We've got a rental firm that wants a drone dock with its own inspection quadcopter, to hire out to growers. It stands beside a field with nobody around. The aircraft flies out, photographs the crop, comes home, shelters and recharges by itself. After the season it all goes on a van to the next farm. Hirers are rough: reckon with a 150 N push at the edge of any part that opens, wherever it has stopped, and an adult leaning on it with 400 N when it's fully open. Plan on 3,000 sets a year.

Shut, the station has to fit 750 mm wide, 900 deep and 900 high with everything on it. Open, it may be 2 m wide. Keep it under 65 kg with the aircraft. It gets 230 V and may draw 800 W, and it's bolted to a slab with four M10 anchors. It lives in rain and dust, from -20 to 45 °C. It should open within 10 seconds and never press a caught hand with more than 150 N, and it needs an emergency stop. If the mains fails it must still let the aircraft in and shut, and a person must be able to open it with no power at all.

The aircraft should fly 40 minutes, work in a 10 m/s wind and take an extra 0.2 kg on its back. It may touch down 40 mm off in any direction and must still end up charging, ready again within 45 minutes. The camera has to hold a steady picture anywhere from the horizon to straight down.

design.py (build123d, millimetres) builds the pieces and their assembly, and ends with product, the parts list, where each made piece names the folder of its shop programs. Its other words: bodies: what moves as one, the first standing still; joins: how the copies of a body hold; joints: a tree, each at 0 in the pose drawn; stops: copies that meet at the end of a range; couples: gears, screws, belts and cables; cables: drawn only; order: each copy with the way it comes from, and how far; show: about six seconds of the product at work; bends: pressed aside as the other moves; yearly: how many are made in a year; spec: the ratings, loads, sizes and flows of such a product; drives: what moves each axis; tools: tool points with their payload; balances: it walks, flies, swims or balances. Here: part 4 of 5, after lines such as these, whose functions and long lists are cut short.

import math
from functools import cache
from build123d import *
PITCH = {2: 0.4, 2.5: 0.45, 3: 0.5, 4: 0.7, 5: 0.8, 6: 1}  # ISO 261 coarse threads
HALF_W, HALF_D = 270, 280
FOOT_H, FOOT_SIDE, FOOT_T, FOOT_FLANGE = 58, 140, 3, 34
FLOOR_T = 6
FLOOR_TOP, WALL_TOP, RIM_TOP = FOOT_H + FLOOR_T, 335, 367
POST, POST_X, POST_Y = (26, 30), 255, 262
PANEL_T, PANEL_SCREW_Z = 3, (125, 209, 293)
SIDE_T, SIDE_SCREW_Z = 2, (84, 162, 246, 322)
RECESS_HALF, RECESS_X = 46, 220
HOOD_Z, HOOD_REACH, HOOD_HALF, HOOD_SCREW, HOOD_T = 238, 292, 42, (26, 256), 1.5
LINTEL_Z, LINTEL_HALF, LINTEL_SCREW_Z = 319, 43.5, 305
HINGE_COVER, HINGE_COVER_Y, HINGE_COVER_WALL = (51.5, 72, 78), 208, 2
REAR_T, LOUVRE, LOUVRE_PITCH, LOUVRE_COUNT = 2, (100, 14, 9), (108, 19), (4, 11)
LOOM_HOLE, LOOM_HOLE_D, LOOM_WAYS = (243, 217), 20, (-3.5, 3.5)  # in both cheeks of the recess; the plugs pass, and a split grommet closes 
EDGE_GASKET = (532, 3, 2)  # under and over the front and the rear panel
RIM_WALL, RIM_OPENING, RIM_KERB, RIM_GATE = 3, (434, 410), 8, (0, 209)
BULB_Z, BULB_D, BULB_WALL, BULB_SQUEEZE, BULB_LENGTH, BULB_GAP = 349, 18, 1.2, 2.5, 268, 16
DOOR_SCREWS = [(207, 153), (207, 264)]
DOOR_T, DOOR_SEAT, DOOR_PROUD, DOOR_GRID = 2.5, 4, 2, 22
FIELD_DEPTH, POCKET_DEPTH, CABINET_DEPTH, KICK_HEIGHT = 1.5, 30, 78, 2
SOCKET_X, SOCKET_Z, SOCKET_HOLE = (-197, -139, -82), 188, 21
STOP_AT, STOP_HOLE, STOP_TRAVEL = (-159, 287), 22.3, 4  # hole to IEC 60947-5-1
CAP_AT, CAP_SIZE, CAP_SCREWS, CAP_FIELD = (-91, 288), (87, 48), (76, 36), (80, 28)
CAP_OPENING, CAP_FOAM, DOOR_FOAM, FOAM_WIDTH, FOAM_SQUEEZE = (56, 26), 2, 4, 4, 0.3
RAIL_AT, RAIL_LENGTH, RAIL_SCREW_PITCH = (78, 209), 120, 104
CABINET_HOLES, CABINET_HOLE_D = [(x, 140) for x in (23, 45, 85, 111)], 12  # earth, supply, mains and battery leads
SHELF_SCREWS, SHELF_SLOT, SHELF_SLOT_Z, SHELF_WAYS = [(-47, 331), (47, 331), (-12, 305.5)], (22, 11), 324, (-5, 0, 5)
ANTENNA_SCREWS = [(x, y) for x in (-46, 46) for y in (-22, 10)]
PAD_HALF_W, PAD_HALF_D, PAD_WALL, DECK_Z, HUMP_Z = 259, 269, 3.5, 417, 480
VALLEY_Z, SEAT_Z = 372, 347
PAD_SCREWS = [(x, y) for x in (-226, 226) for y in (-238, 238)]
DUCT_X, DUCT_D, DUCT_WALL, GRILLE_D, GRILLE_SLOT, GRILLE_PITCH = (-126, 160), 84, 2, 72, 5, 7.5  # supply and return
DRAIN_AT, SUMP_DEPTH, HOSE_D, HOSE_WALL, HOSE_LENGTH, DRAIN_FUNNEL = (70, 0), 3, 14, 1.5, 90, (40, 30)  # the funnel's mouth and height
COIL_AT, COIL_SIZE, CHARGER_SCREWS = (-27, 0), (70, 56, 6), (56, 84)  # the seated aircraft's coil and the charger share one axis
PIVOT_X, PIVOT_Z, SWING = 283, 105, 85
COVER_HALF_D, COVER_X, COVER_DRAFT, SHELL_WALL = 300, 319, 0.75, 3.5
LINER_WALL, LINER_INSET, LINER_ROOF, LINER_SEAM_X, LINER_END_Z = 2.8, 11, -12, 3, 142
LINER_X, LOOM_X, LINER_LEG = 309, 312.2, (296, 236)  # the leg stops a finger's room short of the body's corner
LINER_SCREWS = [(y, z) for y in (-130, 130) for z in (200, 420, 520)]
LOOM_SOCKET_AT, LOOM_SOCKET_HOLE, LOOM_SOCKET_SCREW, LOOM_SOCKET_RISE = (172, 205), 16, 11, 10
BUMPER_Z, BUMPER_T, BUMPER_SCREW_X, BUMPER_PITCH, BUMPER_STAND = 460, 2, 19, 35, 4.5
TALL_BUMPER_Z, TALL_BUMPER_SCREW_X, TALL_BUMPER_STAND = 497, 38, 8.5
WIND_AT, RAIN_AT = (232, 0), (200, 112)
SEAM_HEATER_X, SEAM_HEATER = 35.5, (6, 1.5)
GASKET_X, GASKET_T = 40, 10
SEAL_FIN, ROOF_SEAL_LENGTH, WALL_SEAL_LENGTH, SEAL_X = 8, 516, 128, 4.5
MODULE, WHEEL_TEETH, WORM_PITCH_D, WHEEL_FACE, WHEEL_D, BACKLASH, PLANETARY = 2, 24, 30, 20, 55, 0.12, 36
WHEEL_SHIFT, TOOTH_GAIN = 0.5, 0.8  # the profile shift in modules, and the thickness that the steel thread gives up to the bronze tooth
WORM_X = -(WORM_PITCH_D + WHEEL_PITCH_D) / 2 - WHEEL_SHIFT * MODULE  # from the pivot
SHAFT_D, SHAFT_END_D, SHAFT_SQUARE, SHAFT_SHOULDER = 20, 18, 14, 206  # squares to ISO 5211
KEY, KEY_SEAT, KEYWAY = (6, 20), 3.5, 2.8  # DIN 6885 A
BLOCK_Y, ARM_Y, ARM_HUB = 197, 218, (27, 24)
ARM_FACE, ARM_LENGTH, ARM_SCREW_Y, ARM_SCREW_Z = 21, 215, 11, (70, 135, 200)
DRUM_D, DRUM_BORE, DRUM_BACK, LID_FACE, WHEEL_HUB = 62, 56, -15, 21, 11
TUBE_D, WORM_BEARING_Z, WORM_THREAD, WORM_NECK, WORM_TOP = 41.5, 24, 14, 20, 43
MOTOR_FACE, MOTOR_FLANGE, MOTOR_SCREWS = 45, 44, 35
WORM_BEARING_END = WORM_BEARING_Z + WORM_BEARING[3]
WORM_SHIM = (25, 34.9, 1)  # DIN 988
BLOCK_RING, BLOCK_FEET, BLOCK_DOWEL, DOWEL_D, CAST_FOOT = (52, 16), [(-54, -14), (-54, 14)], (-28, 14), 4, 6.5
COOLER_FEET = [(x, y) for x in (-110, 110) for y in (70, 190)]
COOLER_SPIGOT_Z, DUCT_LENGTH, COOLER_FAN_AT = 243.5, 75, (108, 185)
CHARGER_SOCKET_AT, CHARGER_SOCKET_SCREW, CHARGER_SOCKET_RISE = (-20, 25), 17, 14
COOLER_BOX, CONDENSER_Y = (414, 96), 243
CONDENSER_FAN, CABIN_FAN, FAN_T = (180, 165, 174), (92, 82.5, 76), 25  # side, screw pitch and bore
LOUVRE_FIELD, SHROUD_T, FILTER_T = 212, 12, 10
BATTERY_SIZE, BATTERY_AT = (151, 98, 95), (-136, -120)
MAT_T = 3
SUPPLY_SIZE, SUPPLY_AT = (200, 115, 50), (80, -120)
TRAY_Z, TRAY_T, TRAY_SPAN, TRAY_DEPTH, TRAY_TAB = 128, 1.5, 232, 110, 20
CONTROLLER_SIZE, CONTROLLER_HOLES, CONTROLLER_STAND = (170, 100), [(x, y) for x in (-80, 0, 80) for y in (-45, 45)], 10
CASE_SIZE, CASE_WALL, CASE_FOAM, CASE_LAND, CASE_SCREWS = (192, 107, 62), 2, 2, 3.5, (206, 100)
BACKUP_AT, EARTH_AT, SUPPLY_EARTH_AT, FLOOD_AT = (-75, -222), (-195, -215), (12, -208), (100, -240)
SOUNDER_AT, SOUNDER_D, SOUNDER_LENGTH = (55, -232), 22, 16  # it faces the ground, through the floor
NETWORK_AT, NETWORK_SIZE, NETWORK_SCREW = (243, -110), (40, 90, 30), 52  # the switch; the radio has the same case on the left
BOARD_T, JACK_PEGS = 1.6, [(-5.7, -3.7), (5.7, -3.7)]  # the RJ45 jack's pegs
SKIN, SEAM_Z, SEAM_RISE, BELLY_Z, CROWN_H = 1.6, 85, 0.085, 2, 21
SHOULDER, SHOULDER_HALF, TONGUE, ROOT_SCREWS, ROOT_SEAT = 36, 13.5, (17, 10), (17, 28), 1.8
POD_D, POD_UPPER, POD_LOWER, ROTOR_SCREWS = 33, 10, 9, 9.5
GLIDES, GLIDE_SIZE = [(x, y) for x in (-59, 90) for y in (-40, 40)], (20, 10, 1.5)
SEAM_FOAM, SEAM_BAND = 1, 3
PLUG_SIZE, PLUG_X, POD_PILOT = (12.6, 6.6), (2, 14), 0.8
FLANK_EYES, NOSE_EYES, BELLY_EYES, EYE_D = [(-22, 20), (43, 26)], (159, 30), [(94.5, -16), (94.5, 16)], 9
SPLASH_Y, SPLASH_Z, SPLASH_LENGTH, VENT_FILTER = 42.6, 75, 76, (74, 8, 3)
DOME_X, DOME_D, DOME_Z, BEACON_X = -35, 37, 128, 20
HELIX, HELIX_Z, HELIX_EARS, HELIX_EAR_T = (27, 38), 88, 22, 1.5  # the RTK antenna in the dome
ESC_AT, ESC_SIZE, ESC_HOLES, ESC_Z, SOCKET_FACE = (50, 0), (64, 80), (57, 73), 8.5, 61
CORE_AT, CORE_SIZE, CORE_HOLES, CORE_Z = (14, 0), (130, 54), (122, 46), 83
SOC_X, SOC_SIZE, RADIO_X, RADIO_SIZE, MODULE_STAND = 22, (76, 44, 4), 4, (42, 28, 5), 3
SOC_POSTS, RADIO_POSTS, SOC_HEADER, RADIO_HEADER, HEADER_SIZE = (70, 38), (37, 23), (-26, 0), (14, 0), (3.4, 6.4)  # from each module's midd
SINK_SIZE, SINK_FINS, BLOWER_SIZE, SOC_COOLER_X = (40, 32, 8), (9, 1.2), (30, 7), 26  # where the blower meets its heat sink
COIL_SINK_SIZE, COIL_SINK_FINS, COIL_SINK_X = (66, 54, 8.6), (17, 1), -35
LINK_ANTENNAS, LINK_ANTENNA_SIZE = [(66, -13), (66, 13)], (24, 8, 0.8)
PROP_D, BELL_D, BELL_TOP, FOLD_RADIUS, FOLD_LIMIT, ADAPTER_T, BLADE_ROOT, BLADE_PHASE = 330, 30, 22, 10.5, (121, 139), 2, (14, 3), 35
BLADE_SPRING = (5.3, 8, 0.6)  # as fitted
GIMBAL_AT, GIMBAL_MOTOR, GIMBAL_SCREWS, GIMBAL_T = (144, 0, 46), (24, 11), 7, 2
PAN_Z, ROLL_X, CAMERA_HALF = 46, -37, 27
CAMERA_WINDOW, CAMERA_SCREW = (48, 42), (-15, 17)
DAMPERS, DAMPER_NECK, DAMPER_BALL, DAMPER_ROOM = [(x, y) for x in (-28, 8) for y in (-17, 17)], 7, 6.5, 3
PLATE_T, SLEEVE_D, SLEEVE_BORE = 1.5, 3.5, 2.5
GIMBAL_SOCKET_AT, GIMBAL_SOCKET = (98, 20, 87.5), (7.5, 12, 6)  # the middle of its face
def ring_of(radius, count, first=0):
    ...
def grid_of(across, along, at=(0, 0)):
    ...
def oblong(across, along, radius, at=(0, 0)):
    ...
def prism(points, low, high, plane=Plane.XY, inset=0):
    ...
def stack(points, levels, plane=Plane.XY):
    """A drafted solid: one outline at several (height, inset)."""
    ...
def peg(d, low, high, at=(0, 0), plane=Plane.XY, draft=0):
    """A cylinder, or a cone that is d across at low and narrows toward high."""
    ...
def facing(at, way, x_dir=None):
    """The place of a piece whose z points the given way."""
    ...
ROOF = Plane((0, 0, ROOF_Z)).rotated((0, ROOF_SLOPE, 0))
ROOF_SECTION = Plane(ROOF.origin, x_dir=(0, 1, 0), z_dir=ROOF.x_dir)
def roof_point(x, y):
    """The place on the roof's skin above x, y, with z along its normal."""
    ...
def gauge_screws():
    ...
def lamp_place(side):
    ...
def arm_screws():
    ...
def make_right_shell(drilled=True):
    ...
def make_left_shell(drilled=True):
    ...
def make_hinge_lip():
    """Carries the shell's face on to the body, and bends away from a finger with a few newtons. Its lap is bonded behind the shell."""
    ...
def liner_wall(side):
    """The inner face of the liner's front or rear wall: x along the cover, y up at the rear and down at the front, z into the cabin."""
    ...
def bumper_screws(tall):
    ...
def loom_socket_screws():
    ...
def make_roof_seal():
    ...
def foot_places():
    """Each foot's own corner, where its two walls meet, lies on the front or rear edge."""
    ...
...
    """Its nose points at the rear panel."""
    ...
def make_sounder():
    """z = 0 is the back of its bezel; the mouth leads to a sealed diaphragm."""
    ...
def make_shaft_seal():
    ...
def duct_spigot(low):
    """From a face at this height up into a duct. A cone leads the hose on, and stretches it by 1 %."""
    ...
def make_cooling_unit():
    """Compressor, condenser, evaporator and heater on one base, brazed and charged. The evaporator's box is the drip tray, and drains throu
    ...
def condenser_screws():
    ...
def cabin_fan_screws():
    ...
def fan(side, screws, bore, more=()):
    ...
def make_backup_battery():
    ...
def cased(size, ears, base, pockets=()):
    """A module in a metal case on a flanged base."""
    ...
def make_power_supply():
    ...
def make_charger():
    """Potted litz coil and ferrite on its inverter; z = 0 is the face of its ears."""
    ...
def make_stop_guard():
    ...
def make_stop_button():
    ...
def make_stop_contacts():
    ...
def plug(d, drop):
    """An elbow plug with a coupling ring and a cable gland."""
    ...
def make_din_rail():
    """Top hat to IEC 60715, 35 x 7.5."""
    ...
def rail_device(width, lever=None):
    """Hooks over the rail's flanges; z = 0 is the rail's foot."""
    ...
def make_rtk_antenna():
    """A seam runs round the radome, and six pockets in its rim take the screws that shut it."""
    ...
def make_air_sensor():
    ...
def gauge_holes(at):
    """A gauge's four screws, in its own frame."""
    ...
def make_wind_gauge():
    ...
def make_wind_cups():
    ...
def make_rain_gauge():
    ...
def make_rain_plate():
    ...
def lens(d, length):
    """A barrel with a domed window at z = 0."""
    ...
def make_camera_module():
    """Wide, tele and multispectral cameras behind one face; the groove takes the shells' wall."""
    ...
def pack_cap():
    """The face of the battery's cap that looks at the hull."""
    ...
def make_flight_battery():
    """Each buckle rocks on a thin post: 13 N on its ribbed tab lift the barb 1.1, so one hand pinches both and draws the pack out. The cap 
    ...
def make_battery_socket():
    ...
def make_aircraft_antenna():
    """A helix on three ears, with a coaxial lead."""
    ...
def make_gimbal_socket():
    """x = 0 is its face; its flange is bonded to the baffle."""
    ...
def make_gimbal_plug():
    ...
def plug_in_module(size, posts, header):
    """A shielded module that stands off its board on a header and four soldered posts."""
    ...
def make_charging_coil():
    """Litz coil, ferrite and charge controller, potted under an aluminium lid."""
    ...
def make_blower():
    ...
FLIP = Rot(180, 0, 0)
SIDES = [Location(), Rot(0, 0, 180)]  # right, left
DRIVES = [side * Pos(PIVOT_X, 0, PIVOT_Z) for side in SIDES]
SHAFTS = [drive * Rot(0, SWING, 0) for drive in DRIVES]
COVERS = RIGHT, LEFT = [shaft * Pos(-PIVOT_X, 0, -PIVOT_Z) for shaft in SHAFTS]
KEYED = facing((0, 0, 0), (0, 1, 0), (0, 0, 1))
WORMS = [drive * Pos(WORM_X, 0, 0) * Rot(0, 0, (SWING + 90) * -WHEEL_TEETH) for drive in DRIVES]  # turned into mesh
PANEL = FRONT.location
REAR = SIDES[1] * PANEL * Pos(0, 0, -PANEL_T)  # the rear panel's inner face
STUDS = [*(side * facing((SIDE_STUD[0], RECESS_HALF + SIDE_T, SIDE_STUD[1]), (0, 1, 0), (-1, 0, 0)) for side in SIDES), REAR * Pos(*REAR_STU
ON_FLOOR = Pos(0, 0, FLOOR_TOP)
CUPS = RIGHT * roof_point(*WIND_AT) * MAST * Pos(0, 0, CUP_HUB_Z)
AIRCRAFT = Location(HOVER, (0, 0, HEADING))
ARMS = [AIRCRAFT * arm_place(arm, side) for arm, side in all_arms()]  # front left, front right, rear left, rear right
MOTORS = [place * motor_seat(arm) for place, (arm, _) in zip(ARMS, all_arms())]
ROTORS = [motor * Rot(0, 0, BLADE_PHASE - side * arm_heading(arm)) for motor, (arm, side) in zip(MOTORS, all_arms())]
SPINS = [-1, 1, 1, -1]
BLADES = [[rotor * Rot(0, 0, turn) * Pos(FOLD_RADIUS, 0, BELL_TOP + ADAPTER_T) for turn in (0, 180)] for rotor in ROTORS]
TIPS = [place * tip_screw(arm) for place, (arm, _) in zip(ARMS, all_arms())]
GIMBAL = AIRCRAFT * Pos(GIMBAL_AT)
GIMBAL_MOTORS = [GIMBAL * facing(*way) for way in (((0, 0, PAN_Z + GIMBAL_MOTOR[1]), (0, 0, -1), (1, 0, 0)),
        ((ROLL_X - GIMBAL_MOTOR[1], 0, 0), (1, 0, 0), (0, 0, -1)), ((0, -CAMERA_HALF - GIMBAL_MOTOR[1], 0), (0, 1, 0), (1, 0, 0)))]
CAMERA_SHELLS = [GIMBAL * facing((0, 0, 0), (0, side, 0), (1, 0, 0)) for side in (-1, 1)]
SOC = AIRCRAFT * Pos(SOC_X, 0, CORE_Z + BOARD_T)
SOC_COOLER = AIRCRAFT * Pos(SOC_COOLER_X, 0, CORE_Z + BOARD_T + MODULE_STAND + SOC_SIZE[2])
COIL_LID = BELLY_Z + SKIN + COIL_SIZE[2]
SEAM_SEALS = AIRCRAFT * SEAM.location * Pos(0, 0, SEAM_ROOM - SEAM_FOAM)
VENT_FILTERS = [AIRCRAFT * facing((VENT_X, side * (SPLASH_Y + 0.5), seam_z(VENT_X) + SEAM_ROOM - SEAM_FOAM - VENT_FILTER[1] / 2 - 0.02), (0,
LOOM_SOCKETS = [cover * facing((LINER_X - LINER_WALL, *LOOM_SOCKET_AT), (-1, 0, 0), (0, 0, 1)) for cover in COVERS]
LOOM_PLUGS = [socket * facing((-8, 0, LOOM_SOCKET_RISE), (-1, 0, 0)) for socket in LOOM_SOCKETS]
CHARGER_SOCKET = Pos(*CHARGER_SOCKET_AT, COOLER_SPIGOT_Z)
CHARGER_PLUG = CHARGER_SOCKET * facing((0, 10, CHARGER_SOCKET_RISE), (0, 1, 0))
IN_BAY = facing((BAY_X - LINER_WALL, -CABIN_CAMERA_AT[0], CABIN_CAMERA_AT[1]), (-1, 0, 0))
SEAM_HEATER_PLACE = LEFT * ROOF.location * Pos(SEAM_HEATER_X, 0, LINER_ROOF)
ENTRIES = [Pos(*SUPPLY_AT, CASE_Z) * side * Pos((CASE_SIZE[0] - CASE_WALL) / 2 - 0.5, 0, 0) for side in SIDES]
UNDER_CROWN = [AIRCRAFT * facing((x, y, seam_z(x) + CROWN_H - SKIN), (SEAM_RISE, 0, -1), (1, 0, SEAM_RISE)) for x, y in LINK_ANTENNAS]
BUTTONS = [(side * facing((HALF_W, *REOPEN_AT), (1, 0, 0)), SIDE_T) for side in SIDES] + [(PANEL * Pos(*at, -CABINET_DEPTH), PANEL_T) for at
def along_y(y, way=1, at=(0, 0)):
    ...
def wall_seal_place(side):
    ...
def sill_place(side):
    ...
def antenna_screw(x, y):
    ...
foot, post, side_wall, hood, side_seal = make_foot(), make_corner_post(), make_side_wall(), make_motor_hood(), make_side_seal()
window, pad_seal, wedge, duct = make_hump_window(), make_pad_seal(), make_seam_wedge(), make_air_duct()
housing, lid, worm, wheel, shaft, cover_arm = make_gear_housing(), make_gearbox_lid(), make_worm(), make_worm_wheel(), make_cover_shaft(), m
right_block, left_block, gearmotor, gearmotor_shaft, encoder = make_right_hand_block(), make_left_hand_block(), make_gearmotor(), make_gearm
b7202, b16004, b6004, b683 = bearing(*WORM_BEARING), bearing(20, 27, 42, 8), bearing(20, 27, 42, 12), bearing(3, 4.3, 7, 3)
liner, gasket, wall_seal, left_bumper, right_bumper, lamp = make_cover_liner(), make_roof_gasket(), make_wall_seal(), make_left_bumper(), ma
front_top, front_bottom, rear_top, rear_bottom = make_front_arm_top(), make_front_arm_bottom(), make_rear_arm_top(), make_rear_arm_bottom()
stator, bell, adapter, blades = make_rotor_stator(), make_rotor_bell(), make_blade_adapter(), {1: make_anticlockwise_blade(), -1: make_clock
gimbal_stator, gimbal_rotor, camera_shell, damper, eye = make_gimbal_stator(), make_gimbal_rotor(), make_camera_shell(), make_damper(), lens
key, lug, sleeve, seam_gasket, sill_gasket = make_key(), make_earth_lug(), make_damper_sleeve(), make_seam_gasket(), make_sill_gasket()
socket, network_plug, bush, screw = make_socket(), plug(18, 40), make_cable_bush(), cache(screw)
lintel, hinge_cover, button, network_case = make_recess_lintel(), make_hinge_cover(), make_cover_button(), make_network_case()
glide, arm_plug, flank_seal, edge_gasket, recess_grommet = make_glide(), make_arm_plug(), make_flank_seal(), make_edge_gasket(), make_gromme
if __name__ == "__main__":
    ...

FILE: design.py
    hinge_lip, loom_socket, cable_entry, duct_clamp = make_hinge_lip(), make_loom_socket(), make_cable_entry(), hose_clamp(DUCT_D)
    in_pocket = [PANEL * Pos(x, SOCKET_Z, -POCKET_DEPTH) for x in SOCKET_X]
    on_rail = lambda x: PANEL * Pos(x, RAIL_AT[1], -CABINET_DEPTH)
    worm_bearings = [worm_place * Pos(0, 0, z) for worm_place in WORMS for z in (-WORM_BEARING_END, WORM_BEARING_Z)]
    wheel_bearings = [drive * along_y(side * WHEEL_HUB, side) for drive in DRIVES for side in (-1, 1)]
    end_bearings = [drive * along_y(side * (BLOCK_Y + BLOCK_RING[1] / 2), -side) for drive in DRIVES for side in (-1, 1)]
    shaft_ends = [place * along_y(side * (ARM_Y + ARM_HUB[1] / 2), side) for place in SHAFTS for side in (-1, 1)]
    blade_tops = [place * Pos(0, 0, BLADE_ROOT[1] + BLADE_SPRING[2]) for pair in BLADES for place in pair]
    assembly = Compound(children=[
        Pos(0, 0, FOOT_H) * make_floor(),  # Floor-1
        *[place * foot for place in foot_places()],  # Foot
        *[Pos(x, y, FOOT_H - FOOT_T) * FLIP * screw("ISO7380", 6, 10) for x, y in foot_screws()],  # Foot screw
        *[Location((x, y, FLOOR_TOP), (0, 0, 180 * (x < 0))) * post for x, y in post_places()],  # Corner post
        *[Pos(x, y, FOOT_H - FOOT_T) * FLIP * screw("ISO4762", 6, 20) for x, y in post_places()],  # Post screw
        *[side * side_wall for side in SIDES],  # Side wall
        *[side * facing((HALF_W, y, z), (1, 0, 0)) * screw("ISO7380", 4, 8) for side in SIDES for y in (-POST_Y, POST_Y) for z in SIDE_SCREW_Z],  # Side screw
        *[side * along_y(y, 1, LOOM_HOLE) * recess_grommet for side in SIDES for y in (-RECESS_HALF - 1, RECESS_HALF + 1)],  # Grommet
        *[side * hood for side in SIDES],  # Motor hood
        *[side * lintel for side in SIDES],  # Recess lintel
        *[side * facing((RECESS_X + HOOD_T, *at), (1, 0, 0)) * screw("TAPPING", 4.2, 9.5) for side in SIDES for z in (HOOD_SCREW[1], LINTEL_SCREW_Z) for at in recess_screws(z)],  # Hood screw
        *[side * Pos(HALF_W - SIDE_T, y, FLOOR_TOP) * hinge_cover for side in SIDES for y in (-HINGE_COVER_Y, HINGE_COVER_Y)],  # Hinge cover
        *[side * Pos(0, EDGE_GASKET[1] / 2 - HALF_D, z) * edge_gasket for z in (FLOOR_TOP, PANEL_TOP + EDGE_GAP - EDGE_GASKET[2]) for side in SIDES],  # Edge gasket
        *[place * button for place, _ in BUTTONS],  # Cover button
        *[place * Pos(0, 0, -wall) * FLIP * nut(12, 15, 2.5) for place, wall in BUTTONS],  # Button nut
        REAR * make_rear_panel(),  # Rear panel-1
        REAR * Pos(-COOLER_FAN_AT[0], COOLER_FAN_AT[1], -SHROUD_T) * make_fan_shroud(),  # Fan shroud-1
        REAR * Pos(*COOLER_FAN_AT) * prism(oblong(LOUVRE_FIELD, LOUVRE_FIELD, 5), -FILTER_T, 0),  # Filter mat-1
        PANEL * make_front_panel(),  # Front panel-1
        *[PANEL * Pos(*at) * screw("ISO7380", 4, 10) for at in panel_screws()],  # Panel screw
        *[REAR * Pos(*at, REAR_T) * screw("ISO7380", 4, 8) for at in panel_screws()],  # Rear screw
        PANEL * make_cabinet_door(),  # Cabinet door-1
        PANEL * Pos(0, 0, DOOR_PROUD - DOOR_T - DOOR_FOAM) * make_door_gasket(),  # Door gasket-1
        *[PANEL * Pos(*at, DOOR_T - DOOR_SEAT) * screw("ISO7380", 4, 10) for at in DOOR_SCREWS],  # Door screw
        *[PANEL * Pos(*at, -DOOR_SEAT) * ring(4, 5, -6, 0) for at in DOOR_SCREWS],  # Door insert
        on_rail(RAIL_AT[0]) * make_din_rail(),  # Mounting rail-1
        *[on_rail(x) * Pos(0, 0, 1) * screw("TAPPING", 4.2, 9.5) for x, _ in rail_screws()],  # Rail screw
        on_rail(CABINET_HOLES[0][0]) * rail_device(6),  # Earth terminal-1
        on_rail(CABINET_HOLES[1][0]) * rail_device(36, (-16, 16)),  # Surge protector-1
        on_rail(CABINET_HOLES[2][0] - 3) * rail_device(36, (-2, 6)),  # Mains breaker-1
        on_rail(CABINET_HOLES[3][0] - 1) * rail_device(18, (-2, 6)),  # Battery switch-1
        *[PANEL * Pos(*at, -CABINET_DEPTH - PANEL_T / 2) * grommet(8, CABINET_HOLE_D, PANEL_T) for at in CABINET_HOLES],  # Cabinet grommet
        PANEL * Pos(*CAP_AT, -FIELD_DEPTH) * make_service_cap(),  # Service cap-1
        PANEL * Pos(*CAP_AT, -FIELD_DEPTH - CAP_FOAM) * make_cap_gasket(),  # Cap gasket-1
        PANEL * Pos(*CAP_AT, -FIELD_DEPTH) * prism(oblong(52, 22, 3), -14, 0),  # Cellular modem-1
        *[PANEL * Pos(*at, 2.5 - FIELD_DEPTH) * screw("TAPPING", 2.9, 9.5) for at in grid_of(*CAP_SCREWS, CAP_AT)],  # Cap screw
        PANEL * Pos(*STOP_AT, -FIELD_DEPTH) * make_stop_guard(),  # Stop guard-1
        PANEL * Pos(*STOP_AT, -FIELD_DEPTH) * make_stop_button(),  # Stop button-1
        PANEL * Pos(*STOP_AT, -FIELD_DEPTH - PANEL_T) * make_stop_contacts(),  # Stop contacts-1
        in_pocket[0] * socket,  # Mains inlet-1
        *[place * socket for place in in_pocket[1:]],  # Network socket
        *[place * Pos(0, 0, -PANEL_T) * FLIP * nut(20, 24, 4) for place in in_pocket],  # Socket nut
        in_pocket[0] * plug(24, 52),  # Mains plug-1
        *[place * network_plug for place in in_pocket[1:]],  # Network plug
        PANEL * Pos(0, 0, -PANEL_T / 2) * make_shelf_grommet(),  # Shelf grommet-1
        PANEL * make_antenna_shelf(),  # Antenna shelf-1
        *[PANEL * Pos(*at, -PANEL_T) * FLIP * screw("TAPPING", 3.5, 13) for at in SHELF_SCREWS],  # Shelf screw
        PANEL * sensor_seat() * make_air_sensor(),  # Air sensor-1
        PANEL * shelf_top() * make_rtk_antenna(),  # Station antenna-1
        *[antenna_screw(*at) * screw("ISO7380", 3, 8) for at in ANTENNA_SCREWS],  # Antenna screw
        make_cooling_unit(),  # Cooling unit-1
        *[Pos(*at, FLOOR_TOP + 6) * screw("ISO4762", 6, 12) for at in COOLER_FEET],  # Cooler screw
        along_y(CONDENSER_Y, 1, COOLER_FAN_AT) * fan(*CONDENSER_FAN),  # Condenser fan-1
        Pos(DUCT_X[0], 0, COOLER_SPIGOT_Z) * fan(*CABIN_FAN, [Pos(0, 0, -COOLER_SPIGOT_Z) * duct_spigot(DUCT_FOOT)]),  # Cabin fan-1
        *[place * screw("ISO4762", 4, 30) for place in [along_y(CONDENSER_Y + FAN_T, 1, at) for at in condenser_screws()] + [Pos(*at, COOLER_SPIGOT_Z + FAN_T) for at in cabin_fan_screws()]],  # Fan screw
        *[Pos(x, 0, DUCT_FOOT) * duct for x in DUCT_X],  # Air duct
        *[Pos(x, 0, DUCT_FOOT + 2) * Rot(0, 0, 90 * math.copysign(1, x)) * duct_clamp for x in DUCT_X],  # Duct clamp
        Pos(*DRAIN_AT, HOSE_TOP - HOSE_LENGTH) * make_drain_hose(),  # Drain hose-1
        Pos(*DRAIN_AT, HOSE_TOP - 11) * hose_clamp(HOSE_D),  # Drain clamp-1
        CHARGER_SOCKET * make_charger_socket(),  # Charger socket-1
        *[Pos(*at, COOLER_SPIGOT_Z + 3) * screw("ISO7380", 4, 10) for at in charger_socket_screws()],  # Charger socket screw
        CHARGER_PLUG * round_plug(23, 18, 55),  # Charger plug-1
        ON_FLOOR * Pos(*BATTERY_AT) * make_battery_mat(),  # Battery mat-1
        ON_FLOOR * Pos(*BATTERY_AT, MAT_T) * make_backup_battery(),  # Backup battery-1
        ON_FLOOR * Pos(*BATTERY_AT) * make_battery_strap(),  # Battery strap-1
        ON_FLOOR * Pos(*SUPPLY_AT) * make_power_supply(),  # Power supply-1
        ON_FLOOR * Pos(*BACKUP_AT) * cased((100, 44, 30), [(-58, 0), (58, 0)], (128, 30)),  # Backup module-1
        ON_FLOOR * Pos(*NETWORK_AT) * network_case,  # Network switch-1
        SIDES[1] * ON_FLOOR * Pos(*NETWORK_AT) * network_case,  # Ground radio-1
        ON_FLOOR * Pos(*FLOOD_AT) * prism(oblong(30, 16, 3), 0, 9),  # Flood sensor-1
        ON_FLOOR * Pos(*SOUNDER_AT, -FLOOR_T) * make_sounder(),  # Sounder-1
        ON_FLOOR * Pos(*SOUNDER_AT) * nut(SOUNDER_D, 27, 4),  # Sounder nut-1
        ON_FLOOR * Pos(*SUPPLY_AT) * make_board_tray(),  # Board tray-1
        *[ON_FLOOR * Pos(*at, 1.5) * screw("ISO7380", 4, 6) for at in floor_screws()],  # Floor screw
        *[place * ring(4.3, 8, 0, 0.5) for place in floor_earths() + STUDS],  # Earth washer
        *[place * Pos(0, 0, 0.5) * lug for place in floor_earths() + STUDS],  # Earth lug
        *[place * Pos(0, 0, 2) * screw("ISO7380", 4, 8) for place in floor_earths()],  # Earth screw
        *[place * Pos(0, 0, -t) * peg(4, 0, 10) for place, t in zip(STUDS, (SIDE_T, SIDE_T, REAR_T))],  # Earth stud
        *[place * Pos(0, 0, 2) * nut(4, 7, 3.2) for place in STUDS],  # Earth nut
        *[Pos(*at, TRAY_Z - TRAY_T) * ring(3, 4.2, 0, CONTROLLER_STAND) for at in controller_posts()],  # Standoff
        Pos(*SUPPLY_AT, TRAY_Z - TRAY_T + CONTROLLER_STAND) * make_dock_controller(),  # Dock controller-1
        *[Pos(*at, TRAY_Z - TRAY_T + CONTROLLER_STAND + BOARD_T) * screw("ISO7045", 3, 6) for at in controller_posts()],  # Controller screw
        Pos(*SUPPLY_AT, TRAY_Z) * make_case_gasket(),  # Case gasket-1
        *[place * cable_entry for place in ENTRIES],  # Cable entry
        Pos(*SUPPLY_AT, CASE_Z) * make_controller_case(),  # Controller case-1
        *[Pos(*at, CASE_Z + CASE_WALL) * screw("TAPPING", 4.2, 9.5) for at in grid_of(*CASE_SCREWS, SUPPLY_AT)],  # Case screw
        make_rim(),  # Rim-1
        *[Pos(*at, WALL_TOP + RIM_WALL) * ring(6.4, 12, 0, 1.6) for at in post_places()],  # Rim washer
        *[Pos(*at, WALL_TOP + RIM_WALL + 1.6) * screw("ISO4762", 6, 20) for at in post_places()],  # Post screw
        *[side * Pos(HALF_W, y, WALL_TOP) * Rot(0, -1, 0) * Pos(0, 0, BULB_Z - WALL_TOP) * Rot(90, 0, 0) * side_seal for side in SIDES for y in (-BULB_GAP / 2, BULB_LENGTH + BULB_GAP / 2)],  # Side seal
        make_landing_pad(),  # Landing pad-1
        *[Pos(*at, RIM_TOP + PAD_WALL) * screw("TAPPING", 4.2, 16) for at in PAD_SCREWS],  # Pad screw
        *[side * pad_face() * pad_seal for side in SIDES],  # Pad seal
        *[side * pad_face() * wedge for side in SIDES],  # Seam wedge
        *[side * hump_face() * window for side in SIDES],  # Hump window
        Pos(*COIL_AT, SEAT_Z - 13) * make_charger(),  # Charger-1
        *[Pos(*at, SEAT_Z - 16) * FLIP * screw("TAPPING", 3.5, 13) for at in grid_of(*CHARGER_SCREWS, COIL_AT)],  # Charger screw
        *[drive * housing for drive in DRIVES],  # Gear housing
        *[drive * lid for drive in DRIVES],  # Gearbox lid
        *[place * worm for place in WORMS],  # Worm
        *[place * b7202[0] for place in worm_bearings],  # Worm bearing inner
        *[place * b7202[1] for place in worm_bearings],  # Worm bearing outer
        *[place * KEYED * wheel for place in SHAFTS],  # Worm wheel
        *[place * KEYED * shaft for place in SHAFTS],  # Cover shaft
        *[place * KEYED * Rot(0, 0, turn) * Pos(SHAFT_D / 2 - KEY_SEAT, 0, 0) * key for place in SHAFTS for turn in (0, 180)],  # Wheel key
        *[place * b16004[0] for place in wheel_bearings],  # Wheel bearing inner
        *[place * b16004[1] for place in wheel_bearings],  # Wheel bearing outer
        *[drive * along_y(side * 20, side) * make_shaft_seal() for drive in DRIVES for side in (-1, 1)],  # Shaft seal
        *[drive * encoder for drive in DRIVES],  # Encoder head
        *[drive * along_y(LID_FACE + 4) * ring(SHAFT_D + 0.04, 32, 0, 6) for drive in DRIVES],  # Encoder ring

        *[drive * along_y(LID_FACE + 9, 1, at) * screw("ISO4762", 4, 16) for drive in DRIVES for at in lid_screws()[:2]],  # Encoder screw
        *[drive * along_y(LID_FACE + 3, 1, lid_screws()[2]) * screw("ISO4762", 4, 10) for drive in DRIVES],  # Lid screw
        *[drive * Pos(WORM_X, 0, WORM_BEARING_END) * ring(*WORM_SHIM[:2], 0, WORM_SHIM[2]) for drive in DRIVES],  # Worm shim
        *[drive * Pos(WORM_X, 0, MOTOR_FACE) * gearmotor for drive in DRIVES],  # Gearmotor
        *[place * Pos(0, 0, MOTOR_FACE) * gearmotor_shaft for place in WORMS],  # Gearmotor shaft
        *[drive * Pos(*at, MOTOR_FACE + 6) * screw("ISO4762", 4, 12) for drive in DRIVES for at in motor_screws()],  # Gearmotor screw
        *[drive * Pos(0, -BLOCK_Y, 0) * left_block for drive in DRIVES],  # Left hand block
        *[drive * Pos(0, BLOCK_Y, 0) * right_block for drive in DRIVES],  # Right hand block
        *[place * b6004[0] for place in end_bearings],  # End bearing inner
        *[place * b6004[1] for place in end_bearings],  # End bearing outer
        *[place * along_y(side * SHAFT_SHOULDER, -side) * ring(SHAFT_D + 0.1, 28, 0, 1) for place in SHAFTS for side in (-1, 1)],  # End shim
        *[Pos(*at, FOOT_H) * dowel(DOWEL_D, 12) for at in floor_dowels()],  # Block dowel
        *[place * Pos(0, y, 0) * cover_arm for place in SHAFTS for y in (-ARM_Y, ARM_Y)],  # Cover arm
        *[place * ring(6.6, 22, 0, 2) for place in shaft_ends],  # End washer
        *[place * Pos(0, 0, 2) * screw("ISO4762", 6, 16) for place in shaft_ends],  # End screw
        *[side * Pos(*at, FLOOR_TOP + CAST_FOOT - 0.5) * screw("ISO4762", 6, 12) for side in SIDES for at in drive_feet()],  # Drive screw
        RIGHT * make_right_shell(),  # Right shell-1
        LEFT * make_left_shell(),  # Left shell-1
        *[cover * liner for cover in COVERS],  # Cover liner
        *[cover * hinge_lip for cover in COVERS],  # Hinge lip
        *[place * loom_socket for place in LOOM_SOCKETS],  # Loom socket
        *[cover * facing((LINER_X, *at), (1, 0, 0)) * screw("ISO7380", 3, 6) for cover in COVERS for at in loom_socket_screws()],  # Loom socket screw
        *[place * round_plug(15, 12, 42) for place in LOOM_PLUGS],  # Loom plug
        *[cover * facing((LINER_X - LINER_WALL, *at), (-1, 0, 0)) * screw("TAPPING", 2.9, 9.5) for cover in COVERS for at in LINER_SCREWS],  # Liner screw
        *[cover * facing((PIVOT_X + ARM_FACE - 5, *at), (-1, 0, 0)) * screw("TAPPING", 4.8, 16) for cover in COVERS for at in arm_screws()],  # Shell screw
        *[cover * ROOF_SECTION.offset(GASKET_X).location * gasket for cover in COVERS],  # Roof gasket
        *[cover * seam_gasket for cover in COVERS],  # Seam gasket
        *[cover * sill_place(side) * sill_gasket for cover in COVERS for side in (-1, 1)],  # Sill gasket
        *[cover * lamp_place(side) * lamp for cover in COVERS for side in (-1, 1)],  # Status lamp
        *[RIGHT * liner_wall(side).location * Pos(0, side * TALL_BUMPER_Z) * right_bumper for side in (-1, 1)],  # Right bumper
        *[LEFT * liner_wall(side).location * Pos(0, side * BUMPER_Z) * left_bumper for side in (-1, 1)],  # Left bumper
        *[cover * place * Pos(0, 0, BUMPER_T) * screw("ISO7380", 3, 10) for cover in COVERS for place in bumper_screws(cover is RIGHT)],  # Bumper screw
        *[cover * place * Pos(0, 0, -LINER_WALL) * FLIP * nut(3, 5.5, 4) for cover in COVERS for place in bumper_screws(cover is RIGHT)],  # Bumper nut
        LEFT * ROOF.location * Pos(SEAL_X + 1, 0, LINER_ROOF) * Rot(90, 0, 0) * make_roof_seal(),  # Roof seal-1
        *[LEFT * wall_seal_place(side) * wall_seal for side in (-1, 1)],  # Wall seal
        SEAM_HEATER_PLACE * prism(oblong(SEAM_HEATER[0], ROOF_SEAL_LENGTH, 0), 0, SEAM_HEATER[1]),  # Seam heater-1
        LEFT * IN_BAY * Pos(0, 0, 12) * lens(22, 12),  # Cabin camera-1
        RIGHT * IN_BAY * stack(oblong(20, 20, 3), [(0, 0), (10, 1)]),  # Cabin sensor-1
        RIGHT * roof_point(*WIND_AT) * make_wind_gauge(),  # Wind gauge-1
        CUPS * make_wind_cups(),  # Wind cups-1
        RIGHT * roof_point(*RAIN_AT) * make_rain_gauge(),  # Rain gauge-1
        RIGHT * roof_point(*RAIN_AT) * make_rain_plate(),  # Rain plate-1
        *[RIGHT * place * Pos(0, 0, -SHELL_WALL) * FLIP * screw("ISO7380", 4, 10) for place in gauge_screws()],  # Gauge screw
        AIRCRAFT * make_hull(),  # Hull-1
        AIRCRAFT * make_top_shell(),  # Top shell-1
        *[SEAM_SEALS * place * flank_seal for place in (Location(), Pos(0, 0, SEAM_FOAM) * FLIP)],  # Flank seal
        SEAM_SEALS * make_tail_seal(),  # Tail seal-1
        *[place * prism(oblong(*VENT_FILTER[:2], 0), 0, VENT_FILTER[2]) for place in VENT_FILTERS],  # Vent filter
        *[AIRCRAFT * Pos(*at) * glide for at in GLIDES],  # Glide
        *[AIRCRAFT * place * Pos(0, 0, -TONGUE[1] / 2 - ROOT_SEAT) * FLIP * screw("TAPPING", 2.2, 13) for place in root_screws(ROOT_SCREWS[:1])],  # Arm screw
        *[AIRCRAFT * place * Pos(0, 0, -TONGUE[1] / 2 - ROOT_SEAT) * FLIP * screw("TAPPING", 2.2, 16) for place in root_screws(ROOT_SCREWS[1:])],  # Root screw
        AIRCRAFT * Pos(*COIL_AT, BELLY_Z + SKIN) * make_charging_coil(),  # Charging coil-1
        AIRCRAFT * Pos(*ESC_AT, ESC_Z) * make_speed_controller(),  # Speed controller-1
        AIRCRAFT * make_battery_socket(),  # Battery socket-1
        *[AIRCRAFT * Pos(*at, ESC_Z + BOARD_T) * screw("TAPPING", 2.2, 6.5) for at in grid_of(*ESC_HOLES, ESC_AT)],  # Board screw
        AIRCRAFT * make_flight_battery(),  # Flight battery-1
        AIRCRAFT * pack_cap().location * make_pack_gasket(),  # Pack gasket-1
        AIRCRAFT * Pos(*CORE_AT, CORE_Z) * make_flight_board(),  # Flight board-1
        *[AIRCRAFT * Pos(*at, CORE_Z) * FLIP * screw("TAPPING", 2.2, 6.5) for at in grid_of(*CORE_HOLES, CORE_AT)],  # Board screw
        SOC * plug_in_module(SOC_SIZE, SOC_POSTS, SOC_HEADER),  # Processor-1
        AIRCRAFT * Pos(RADIO_X, 0, CORE_Z) * FLIP * plug_in_module(RADIO_SIZE, RADIO_POSTS, RADIO_HEADER),  # Link radio-1
        *[place * prism(oblong(*LINK_ANTENNA_SIZE[:2], 1), 0, LINK_ANTENNA_SIZE[2]) for place in UNDER_CROWN],  # Link antenna
        SOC_COOLER * Pos(-SINK_SIZE[0] / 2, 0, 0) * make_heat_sink(),  # Heat sink-1
        SOC_COOLER * Pos(BLOWER_SIZE[0] / 2, 0, 0) * make_blower(),  # Blower-1
        AIRCRAFT * Pos(COIL_SINK_X, 0, COIL_LID) * make_coil_sink(),  # Coil sink-1
        AIRCRAFT * Pos(DOME_X, 0, HELIX_Z) * make_aircraft_antenna(),  # Aircraft antenna-1
        *[AIRCRAFT * Pos(*at, HELIX_Z) * FLIP * screw("TAPPING", 2.2, 6.5) for at in helix_ears()],  # Helix screw
        AIRCRAFT * Pos(BEACON_X, 0, seam_z(BEACON_X) + CROWN_H + 1.5) * lens(8, 6),  # Beacon-1
        *[AIRCRAFT * along_y(side * 45.8, side, at) * eye for side in (-1, 1) for at in FLANK_EYES],  # Vision camera
        *[AIRCRAFT * Pos(*at, BELLY_Z) * FLIP * eye for at in BELLY_EYES],  # Vision camera
        *[AIRCRAFT * Pos(NOSE_EYES[0], side * NOSE_EYES[1], 110.5) * eye for side in (-1, 1)],  # Vision camera
        *[place * front_top for place in ARMS[:2]],  # Front arm top
        *[place * front_bottom for place in ARMS[:2]],  # Front arm bottom
        *[place * rear_top for place in ARMS[2:]],  # Rear arm top
        *[place * rear_bottom for place in ARMS[2:]],  # Rear arm bottom
        *[place * arm_plug for place in ARMS],  # Arm plug
        *[place * Pos(0, 0, -2 - POD_PILOT) * FLIP * screw("TAPPING", 2.2, 6.5) for place in TIPS],  # Pod screw
        *[place * Pos(9.5, 0, -POD_LOWER) * FLIP * lens(5, 5) for place in TIPS],  # Arm lamp
        *[place * stator for place in MOTORS],  # Rotor stator
        *[place * Pos(*at, -2.1) * FLIP * screw("ISO4762", 3, 6) for place in MOTORS for at in ring_of(ROTOR_SCREWS, 4, 45)],  # Stator screw
        *[place * bell for place in ROTORS],  # Rotor bell
        *[place * Pos(0, 0, BELL_TOP) * adapter for place in ROTORS],  # Blade adapter
        *[place * Pos(*at, BELL_TOP + ADAPTER_T) * screw("ISO10642", 2.5, 5) for place in ROTORS for at in ring_of(FOLD_RADIUS, 2, 90)],  # Adapter screw
        *[place * blades[1] for pair, spin in zip(BLADES, SPINS) if spin > 0 for place in pair],  # Anticlockwise blade
        *[place * blades[-1] for pair, spin in zip(BLADES, SPINS) if spin < 0 for place in pair],  # Clockwise blade
        *[place * ring(*BLADE_SPRING[:2], -BLADE_SPRING[2], 0) for place in blade_tops],  # Blade spring
        *[place * ring(2.7, 8, 0, 0.8) for place in blade_tops],  # Blade washer
        *[place * Pos(0, 0, 0.8) * screw("ISO7380", 2.5, 10) for place in blade_tops],  # Blade screw
        AIRCRAFT * Pos(GIMBAL_AT[0], 0, PLATE_Z) * make_damping_plate(),  # Damping plate-1
        *[AIRCRAFT * Pos(*at, PLATE_Z) * damper for at in damper_spots()],  # Damper
        *[AIRCRAFT * Pos(*at, PLATE_Z - DAMPER_BALL) * sleeve for at in damper_spots()],  # Damper sleeve
        *[AIRCRAFT * Pos(*at, PLATE_Z + PLATE_T + DAMPER_ROOM) * ring(2.7, 8, 0, 0.8) for at in damper_spots()],  # Damper washer
        *[AIRCRAFT * Pos(*at, PLATE_Z + PLATE_T + DAMPER_ROOM + 0.8) * screw("ISO7045", 2, 14) for at in damper_spots()],  # Damper screw
        AIRCRAFT * Pos(GIMBAL_AT[0], 0, CARRIER_Z) * make_gimbal_carrier(),  # Gimbal carrier-1
        *[AIRCRAFT * Pos(*at, CARRIER_Z) * FLIP * screw("TAPPING", 2.2, 6.5) for at in carrier_screws()],  # Carrier screw
        AIRCRAFT * Pos(GIMBAL_SOCKET_AT) * make_gimbal_socket(),  # Gimbal socket-1
        AIRCRAFT * Pos(GIMBAL_SOCKET_AT) * make_gimbal_plug(),  # Gimbal plug-1
        *[place * gimbal_stator for place in GIMBAL_MOTORS],  # Gimbal stator
        *[place * gimbal_rotor for place in GIMBAL_MOTORS],  # Gimbal rotor
        *[place * Pos(*at, -t) * FLIP * screw("ISO7045", 2, 5) for place, t in zip(GIMBAL_MOTORS, (PLATE_T, GIMBAL_T, GIMBAL_T)) for at in ring_of(GIMBAL_SCREWS, 3)],  # Gimbal stator screw
        *[place * Pos(*at, GIMBAL_MOTOR[1] + t) * screw("ISO7045", 2, 5) for place, t in zip(GIMBAL_MOTORS, (GIMBAL_T, GIMBAL_T, SKIN)) for at in ring_of(GIMBAL_SCREWS, 3)],  # Gimbal rotor screw
        *[place * Pos(0, 0, -t) * FLIP * bush for place, t in zip(GIMBAL_MOTORS, (PLATE_T, GIMBAL_T, GIMBAL_T))],  # Cable bush
        *[place * Pos(0, 0, GIMBAL_MOTOR[1] + GIMBAL_T) * bush for place in GIMBAL_MOTORS[:2]],  # Cable bush
        GIMBAL * make_pan_arm(),  # Pan arm-1
        GIMBAL * make_roll_yoke(),  # Roll yoke-1
        *[place * camera_shell for place in CAMERA_SHELLS],  # Camera shell
        *[place * Pos(*CAMERA_SCREW, 2) * screw("TAPPING", 2.2, 6.5) for place in CAMERA_SHELLS],  # Camera screw
        GIMBAL * make_camera_module(),  # Camera module-1
        CAMERA_SHELLS[1] * Pos(0, 0, CAMERA_HALF - 3) * b683[0],  # Tilt bearing inner-1
        CAMERA_SHELLS[1] * Pos(0, 0, CAMERA_HALF - 3) * b683[1],  # Tilt bearing outer-1
        CAMERA_SHELLS[1] * Pos(0, 0, CAMERA_HALF + 1 + GIMBAL_T) * screw("ISO7380", 3, 6),  # Tilt pin-1
    ])


# Product

def made(name, material, finish, **more):
    return {name: {"folder": name.lower().replace(" ", "_"), "material": material, "finish": finish, **more}}


def bought(name, what, finish=None, grams=None, **more):
    return {name: {"bought": what, **({"finish": finish} if finish else {}), **({"grams": grams} if grams else {}), **more}}


def thread(male, d, start, end, pitch=None):
    return {"male": male, "d": d, "pitch": pitch or PITCH[d], "from": list(start), "to": list(end)}


def holes(d, spots, low, high):
    return [thread(False, d, (*at, low), (*at, high)) for at in spots]


def point(place, *at):
    return list((place * Pos(*at or (0, 0, 0))).position)


def way(place, *along):
    return list(Vector(point(place, *along)) - place.position)


def copies(name, *numbers):
    return [f"{name}-{n}" for group in numbers for n in (group if isinstance(group, range) else [group])]


def share(name, count, k):
    """The k-th run of count copies."""
    return copies(name, range(k * count + 1, (k + 1) * count + 1))


WHITE, PALE, GREY, DARK, BLACK, AIR_GREY = "#eeeef1 plastic", "#bfc0c4 plastic", "#77787c paint", "#38393c plastic", "black plastic", "#8c8d90 plastic"
GEARMOTOR = f"brushless motor 24 V 60 W with Hall sensors and 42 mm gearhead {PLANETARY}:1"
ENCODER, STOP = "magnetic ring encoder 14 bit, 20 mm bore", "latching mushroom head 22 mm with guard"
OUTRUNNER, GIMBAL_DRIVE = "brushless outrunner motor 2611, 22 V 200 W, on two ball bearings, with index sensor", "hollow-shaft gimbal motor 2405, 12 V, with bearings and angle sensor"
WIND, RAIN = "heated cup anemometer with network camera, 24 V 8 W", "heated rain gauge 24 V 6 W"
WORM_BALLS, END_BALLS = "sealed angular contact ball bearing 7202 B, 15x35x11", "sealed ball bearing 6004-2RS, 20x42x12"
WHEEL_BALLS = "ball bearing 16004, 20x42x8"
# Machine screws in the drives, rotors and gimbal go in with medium thread-locker.
SCREWS = {
    "ISO10642 M2.5x5": ["Adapter screw"], "ISO10511 M3": ["Bumper nut"], "ISO4032 M4": ["Earth nut"], "ISO4762 M3x6": ["Stator screw"], "ISO4762 M4x10": ["Lid screw"],
    "ISO4762 M4x12": ["Gearmotor screw"], "ISO4762 M4x16": ["Encoder screw"], "ISO4762 M4x30": ["Fan screw"],
    "ISO4762 M6x12": ["Cooler screw", "Drive screw"], "ISO4762 M6x16": ["End screw"], "ISO4762 M6x20": ["Post screw"],
    "ISO7045 M2x5": ["Gimbal stator screw", "Gimbal rotor screw"], "ISO7045 M2x14": ["Damper screw"], "ISO7045 M3x6": ["Controller screw"], "ISO7089 M6": ["Rim washer"],
    "ISO7380 M2.5x10": ["Blade screw"], "ISO7380 M3x6": ["Tilt pin", "Loom socket screw"], "ISO7380 M3x8": ["Antenna screw"], "ISO7380 M3x10": ["Bumper screw"],
    "ISO7380 M4x10": ["Panel screw", "Gauge screw", "Door screw", "Charger socket screw"], "ISO7380 M4x6": ["Floor screw"],
    "ISO7380 M4x8": ["Side screw", "Rear screw", "Earth screw"], "ISO7380 M6x10": ["Foot screw"], "TAPPING 2.2x16": ["Root screw"],
    "TAPPING 2.2x6.5": ["Board screw", "Pod screw", "Camera screw", "Helix screw", "Carrier screw"], "TAPPING 2.2x13": ["Arm screw"], "TAPPING 2.9x9.5": ["Cap screw", "Liner screw"],
    "TAPPING 3.5x13": ["Shelf screw", "Charger screw"], "TAPPING 4.2x16": ["Pad screw"],
    "TAPPING 4.2x9.5": ["Hood screw", "Rail screw", "Case screw"], "TAPPING 4.8x16": ["Shell screw"],
}
SOCKET_THREADS = [thread(True, 20, (0, 0, -12), (0, 0, 0), 1), thread(True, 18, (0, 0, 3), (0, 0, 11), 1)]
PIECES = {
    # Station
    **made("Floor", "aluminium 6061-T6", "#1c1c1e paint"),
    **made("Foot", "mild steel S235", "#2c2d30 paint"),
    **made("Corner post", "aluminium 6063-T6", "aluminium"),
    **made("Side wall", "steel DC01", GREY),
    **made("Motor hood", "steel DC01", "#38393c paint"),
    **made("Recess lintel", "steel DC01", "#38393c paint"),
    **made("Hinge cover", "ASA", DARK),
    **made("Rear panel", "aluminium 5052-H32", "#eeeef1 paint"),
    **made("Fan shroud", "foam", "black rubber"),
    **made("Front panel", "PC-ABS V0", WHITE),
    **made("Cabinet door", "PC V0", "#1d1d1f plastic"),
    **made("Door gasket", "foam", "black rubber"),
    **made("Service cap", "ASA", WHITE),
    **made("Cap gasket", "foam", "black rubber"),
    **made("Antenna shelf", "ASA", "#9a9b9f plastic"),
    **made("Rim", "ASA", DARK),
    **made("Landing pad", "ASA", DARK),
    **made("Hump window", "acrylic", "#a4a5aa plastic"),
    **made("Air duct", "rubber EPDM", "black rubber"),
    **made("Drain hose", "rubber EPDM", "black rubber"),
    **made("Side seal", "rubber EPDM", "black rubber"),
    **made("Pad seal", "rubber EPDM", "black rubber"),
    **made("Seam wedge", "rubber EPDM", "#4a4b4e rubber"),
    **made("Battery mat", "rubber EPDM", "black rubber"),
    **made("Battery strap", "steel DC01", "#2c2d30 paint"),
    **made("Board tray", "galvanised steel DX51D", "zinc steel"),
    **made("Dock controller", "FR4", "green plastic"),
    **made("Controller case", "PC-ABS V0", PALE),
    **made("Case gasket", "foam", "black rubber"),
    **made("Edge gasket", "foam", "black rubber"),
    # Cover drives
    **made("Gear housing", "aluminium A380", "aluminium"),
    **made("Gearbox lid", "aluminium A380", "aluminium"),
    **made("Cover arm", "aluminium A380", "aluminium"),
    **made("Right hand block", "aluminium A380", "aluminium"),
    **made("Left hand block", "aluminium A380", "aluminium"),
    **made("Worm", "alloy steel 42CrMo4", "steel"),
    **made("Cover shaft", "hardened shaft steel", "chrome"),
    # Covers
    **made("Right shell", "ASA", WHITE),
    **made("Left shell", "ASA", WHITE),
    **made("Cover liner", "ASA", "#27282a plastic"),
    **made("Hinge lip", "rubber EPDM", "#e8e8eb rubber"),
    **made("Roof gasket", "foam", "black rubber"),
    **made("Seam gasket", "rubber EPDM", "black rubber"),
    **made("Sill gasket", "foam", "black rubber"),
    **made("Roof seal", "rubber EPDM", "black rubber"),
    **made("Wall seal", "rubber EPDM", "black rubber"),
    **made("Left bumper", "TPU", PALE),
    **made("Right bumper", "TPU", BLACK),
    # Aircraft
    **made("Hull", "PC-ABS", AIR_GREY),
    **made("Top shell", "PC-ABS", AIR_GREY),
    **made("Flank seal", "foam", "black rubber"),
    **made("Tail seal", "foam", "black rubber"),
    **made("Pack gasket", "foam", "black rubber"),
    **made("Camera shell", "PC-ABS", "#3c3d40 plastic"),
    **made("Front arm top", "PA6-GF30", AIR_GREY),
    **made("Front arm bottom", "PA6-GF30", AIR_GREY),
    **made("Rear arm top", "PA6-GF30", AIR_GREY),
    **made("Rear arm bottom", "PA6-GF30", AIR_GREY),
    **made("Blade adapter", "PA6-GF30", BLACK),
    **made("Anticlockwise blade", "PA6-GF30", "#6d6e71 plastic"),
    **made("Clockwise blade", "PA6-GF30", "#6d6e71 plastic"),
    **made("Damping plate", "aluminium 5052-H32", "#2c2d30 paint"),
    **made("Gimbal carrier", "aluminium 5052-H32", "#2c2d30 paint"),
    **made("Damper sleeve", "stainless steel 304", "stainless steel"),
    **made("Pan arm", "aluminium 5052-H32", "#3c3d40 paint"),
    **made("Roll yoke", "aluminium 5052-H32", "#55565a paint"),
    **made("Heat sink", "aluminium 6063-T6", "aluminium"),
    **made("Coil sink", "aluminium 6063-T6", "aluminium"),
    **made("Speed controller", "FR4", "black plastic"),
    **made("Flight board", "FR4", "black plastic"),
    # Standard parts
    **{name: {"bought": what, "finish": "stainless steel"} for what, names in SCREWS.items() for name in names},
    **{f"Tilt bearing {part}": {"bought": "BEARING 683"} for part in ("inner", "outer")},
    **bought("Wheel bearing inner", WHEEL_BALLS, "steel", 16),
    **bought("Wheel bearing outer", WHEEL_BALLS, "steel", 34),
    **bought("End bearing inner", END_BALLS, "steel", 24),
    **bought("End bearing outer", END_BALLS, "steel", 45),
    **bought("Worm bearing inner", WORM_BALLS, "steel", 13),
    **bought("Worm bearing outer", WORM_BALLS, "steel", 32),
    **bought("Worm wheel", f"throated worm wheel, module {MODULE}, {WHEEL_TEETH} teeth, {WHEEL_FACE} wide, shift +{WHEEL_SHIFT}, teeth {TOOTH_GAIN} thicker to suit the worm, "
             f"for {-WORM_X:g} mm centres, bored 20 H7 with two keyways, centrifugally cast in CuSn12Ni2", "bronze", 320, material="phosphor bronze"),
    **bought("End shim", "shim ring DIN 988 20x28x1", "stainless steel"),
    **bought("Worm shim", "pack of shim rings DIN 988 25x35, chosen to suit", "steel"),
    **bought("Block dowel", "ISO2338 4x12", "stainless steel"),
    **bought("Door insert", "INSERT M4x6"),
    **bought("Earth washer", "toothed lock washer DIN 6797 A M4", "stainless steel"),
    **bought("Earth stud", "STUD M4x10"),
    **bought("Standoff", "STANDOFF M3x10"),
    **bought("Wheel key", "parallel key DIN 6885 A 6x6x20", "steel"),
    **bought("End washer", "washer ISO 7094 M6", "stainless steel"),
    **bought("Blade washer", "washer DIN 9021 M2.5", "stainless steel"),
    **bought("Blade spring", "wave spring washer 5.3 x 8 x 0.15, 1.1 high when free, 8 N at 0.6", "stainless steel", 0.04, material="stainless spring steel 301"),
    **bought("Damper washer", "washer DIN 9021 M2.5", "stainless steel"),
    **bought("Shaft seal", "rotary shaft seal 20x28x4", "black rubber", 3, material="rubber NBR"),
    **bought("Grommet", "split two-way membrane grommet for a 20 mm hole", "black rubber", 2.4, material="rubber EPDM"),
    **bought("Shelf grommet", "split three-way grommet for a 22 x 11 slot", "black rubber", 2, material="rubber EPDM"),
    **bought("Cable entry", "split membrane cable entry, 14 ways of 2 to 5 mm", "black rubber", 45, material="rubber EPDM"),
    **bought("Duct clamp", "worm-drive hose clamp DIN 3017 70-90 x 9", "stainless steel", 22),
    **bought("Drain clamp", "worm-drive hose clamp DIN 3017 10-16 x 9", "stainless steel", 9),
    **bought("Cabinet grommet", "membrane grommet 8 x 12 x 3", "black rubber", 0.7, material="rubber EPDM"),
    **bought("Cable bush", "flanged cable bush for a 5 mm hole", "black rubber", 0.05, material="silicone"),
    **bought("Damper", "hollow silicone gimbal damping ball 10 mm", "black rubber", 0.3, material="silicone"),
    **bought("Glide", "self-adhesive PTFE glide 20 x 10 x 1.5", BLACK, 0.6, material="PTFE"),
    **bought("Filter mat", "self-adhesive open-cell filter mat G2, 10 mm", "black rubber", 14, material="foam"),
    **bought("Vent filter", "self-adhesive water-repellent open-cell filter strip, 3 mm", "black rubber", 0.1, material="foam"),
    # Bought units of the station
    **bought("Gearmotor", GEARMOTOR, "black paint", 640),
    **bought("Gearmotor shaft", GEARMOTOR, "steel", 11),
    **bought("Encoder head", ENCODER, BLACK, 14),
    **bought("Encoder ring", ENCODER, "steel", 18),
    **bought("Cover button", "sealed push button 12 mm, 24 V", "stainless steel", 9, threads=[thread(True, 12, (0, 0, -10), (0, 0, 0), 0.75)]),
    **bought("Button nut", "lock nut M12x0.75", "stainless steel", threads=[thread(False, 12, (0, 0, 0), (0, 0, 2.5), 0.75)]),
    **bought("Mounting rail", "DIN rail 35x7.5, 120 long", "zinc steel", 40),
    **bought("Surge protector", "surge protector 275 V 20 kA", "grey plastic", 200),
    **bought("Mains breaker", "two-pole circuit breaker with 30 mA residual current trip, 230 V 10 A", "grey plastic", 220),
    **bought("Earth terminal", "earth terminal block 4 mm2, bonded to its rail", "#8fb02a plastic", 22),
    **bought("Network switch", "sealed six-port Ethernet switch with PoE and surge protection, 24 V 4 W", "aluminium", 200),
    **bought("Ground radio", "sealed command and video link radio 2.4 GHz, Ethernet with PoE, 6 W", "aluminium", 180),
    **bought("Battery switch", "DC circuit breaker 12 V 20 A", "grey plastic", 110),
    **bought("Cellular modem", "4G modem 5 V 2 W", BLACK, 20),
    **bought("Stop guard", STOP, "#e6c62c plastic", 35, threads=[thread(True, 22, (0, 0, -14), (0, 0, 0), 1.5)]),
    **bought("Stop button", STOP, "#e02a2c plastic", 15),
    **bought("Stop contacts", "emergency stop contact block 2 NC, 24 V 6 A", BLACK, 40, threads=[thread(False, 22, (0, 0, -12), (0, 0, 0), 1.5)]),
    **bought("Mains inlet", "sealed mains inlet 250 V 10 A with earth", BLACK, 22, threads=SOCKET_THREADS),
    **bought("Network socket", "sealed RJ45 socket", BLACK, 18, threads=SOCKET_THREADS),
    **bought("Socket nut", "lock nut M20x1", BLACK, 2, threads=[thread(False, 20, (0, 0, 0), (0, 0, 4), 1)]),
    **bought("Mains plug", "sealed elbow plug 250 V 10 A", BLACK, 45, threads=[thread(False, 18, (0, 0, 3), (0, 0, 11), 1)]),
    **bought("Network plug", "sealed elbow RJ45 plug", BLACK, 25, threads=[thread(False, 18, (0, 0, 3), (0, 0, 11), 1)]),
    **bought("Loom socket", "sealed M12 elbow flange socket, 12 contacts", BLACK, 18,
             threads=[thread(True, 12, (-18, 0, LOOM_SOCKET_RISE), (-8, 0, LOOM_SOCKET_RISE), 1), *holes(3, [(0, side * LOOM_SOCKET_SCREW) for side in (-1, 1)], 0, 4)]),
    **bought("Loom plug", "sealed M12 plug, 12 contacts", BLACK, 16, threads=[thread(False, 12, (0, 0, 1), (0, 0, 10), 1)]),
    **bought("Charger socket", "sealed flange socket, two 20 A and three signal contacts", BLACK, 24,
             threads=[thread(True, 18, (0, 10, CHARGER_SOCKET_RISE), (0, 20, CHARGER_SOCKET_RISE), 1)]),
    **bought("Charger plug", "sealed plug, two 20 A and three signal contacts", BLACK, 30, threads=[thread(False, 18, (0, 0, 1), (0, 0, 10), 1)]),
    **bought("Air sensor", "outside air temperature and humidity sensor 5 V", "#8c8d90 plastic", 18),
    **bought("Flood sensor", "water sensor 5 V", BLACK, 10),
    **bought("Sounder", "sealed panel sounder 22 mm, 5 V 30 mA, 90 dB", BLACK, 12, threads=[thread(True, SOUNDER_D, (0, 0, 0), (0, 0, SOUNDER_LENGTH), 1)]),
    **bought("Sounder nut", "lock nut M22x1", BLACK, threads=[thread(False, SOUNDER_D, (0, 0, 0), (0, 0, 4), 1)]),
    **bought("Earth lug", "tinned ring terminal M4, 2.5 mm2", "steel", 2),
    **bought("Station antenna", "combined RTK satellite and 2.4 GHz link antenna with two coaxial leads", WHITE, 420, threads=holes(3, ANTENNA_SCREWS, 0, 7)),
    **bought("Cooling unit", "compressor cooling unit 24 V 300 W with trapped drip tray, and 200 W PTC air heater with thermostat and thermal fuse", "aluminium", 7700,
             threads=holes(4, cabin_fan_screws() + charger_socket_screws(), COOLER_SPIGOT_Z - 10, COOLER_SPIGOT_Z) + [thread(False, 4, (x, CONDENSER_Y - 12, z), (x, CONDENSER_Y, z)) for x, z in condenser_screws()]),
    **bought("Condenser fan", "sealed fan 24 V 20 W", BLACK, 380),
    **bought("Cabin fan", "sealed duct fan 24 V 12 W", BLACK, 150),
    **bought("Backup battery", "sealed lead-acid battery 12 V 12 Ah", BLACK, 3900),
    **bought("Power supply", "sealed power supply 100-240 V AC to 24 V 750 W, fused", "aluminium", 1500),
    **bought("Backup module", "sealed DC backup module with charger and RS-485, passes 24 V 20 A, gives 200 W from a 12 V battery, fused", "aluminium", 280),
    **bought("Charger", "inductive charger with coil, 24 V 330 W", BLACK, 700),
    **bought("Status lamp", "sealed red and green status lamp 24 V 1 W", "#55565a plastic", 9),
    **bought("Cabin camera", "network camera with fill lamp 24 V 2 W", BLACK, 20),
    **bought("Cabin sensor", "air temperature and humidity sensor 24 V with RS-485", BLACK, 8),

    **bought("Seam heater", "self-adhesive self-regulating heating tape 24 V 24 W, with thermostat and thermal fuse", BLACK, 14),
    **bought("Wind gauge", WIND, "#a9aaad plastic", 240, threads=[thread(False, 4, point(p), point(p, 0, 0, 7.5)) for p in gauge_holes(WIND_AT)]),
    **bought("Wind cups", WIND, PALE, 22),
    **bought("Rain gauge", RAIN, "#a9aaad plastic", 180, threads=[thread(False, 4, point(p), point(p, 0, 0, 7.5)) for p in gauge_holes(RAIN_AT)]),
    **bought("Rain plate", RAIN, BLACK, 90),
    # Bought units of the aircraft
    **bought("Flight battery", "lithium-ion smart battery pack 6S 22.2 V 150 Wh in a hard case, with protection, thermistor, cell heater, output switch and power button",
             "#7b7c80 plastic", 640),
    **bought("Battery socket", "blade battery socket 60 A with six signal contacts", BLACK, 9),
    **bought("Charging coil", "inductive charging receiver with 6S charge controller, thermistor input, SMBus and wake output, 25.2 V 300 W", "aluminium", 85),
    **bought("Processor", "vision computer module with memory, storage and nine camera inputs, 5 V 6 W", "aluminium", 24),
    **bought("Link radio", "command and video link radio module 2.4 GHz, 5 V 3 W", "aluminium", 10),
    **bought("Link antenna", "self-adhesive film antenna 2.4 GHz", BLACK, 0.5),
    **bought("Arm plug", "keyed plug and socket, three 15 A and four signal contacts", BLACK, 2),
    **bought("Blower", "blower fan 5 V 1 W", BLACK, 8),
    **bought("Aircraft antenna", "active RTK helix antenna 3.3 V with a U.FL lead", BLACK, 14),
    **bought("Gimbal socket", "latching 40-way micro-coaxial socket", BLACK, 1),
    **bought("Gimbal plug", "latching 40-way micro-coaxial plug", BLACK, 1),
    **bought("Beacon", "LED beacon 5 V", "clear", 1),
    **bought("Arm lamp", "LED lamp 5 V", "#c0281e plastic", 0.3),
    **bought("Vision camera", "fisheye camera module", BLACK, 2),
    **bought("Rotor stator", OUTRUNNER, "#2c2d30 paint", 42, threads=holes(3, ring_of(ROTOR_SCREWS, 4, 45), 0, 4)),
    **bought("Rotor bell", OUTRUNNER, "black paint", 24, threads=holes(2.5, ring_of(FOLD_RADIUS, 4), 19, BELL_TOP)),
    **bought("Gimbal stator", GIMBAL_DRIVE, "#55565a paint", 10, threads=holes(2, ring_of(GIMBAL_SCREWS, 3), 0, 4.2)),
    **bought("Gimbal rotor", GIMBAL_DRIVE, "#3c3d40 paint", 7, threads=holes(2, ring_of(GIMBAL_SCREWS, 3), GIMBAL_MOTOR[1] - 4.2, GIMBAL_MOTOR[1])),
    **bought("Camera module", "wide, tele and multispectral camera module 12 V 6 W", "#1d1d20 plastic", 105),
}

X, Y, Z, UP, DOWN = (1, 0, 0), (0, 1, 0), (0, 0, 1), [0, 0, 1], [0, 0, -1]
COVER_NAMES, ROTOR_NAMES, GIMBAL_AXES = ["right cover", "left cover"], ["front left rotor", "front right rotor", "rear left rotor", "rear right rotor"], ["pan",
        "roll", "tilt"]
WORM_NAMES, SHELLS, BUMPERS = ["right worm", "left worm"], ["Right shell-1", "Left shell-1"], [copies("Right bumper", 1, 2), copies("Left bumper", 1, 2)]
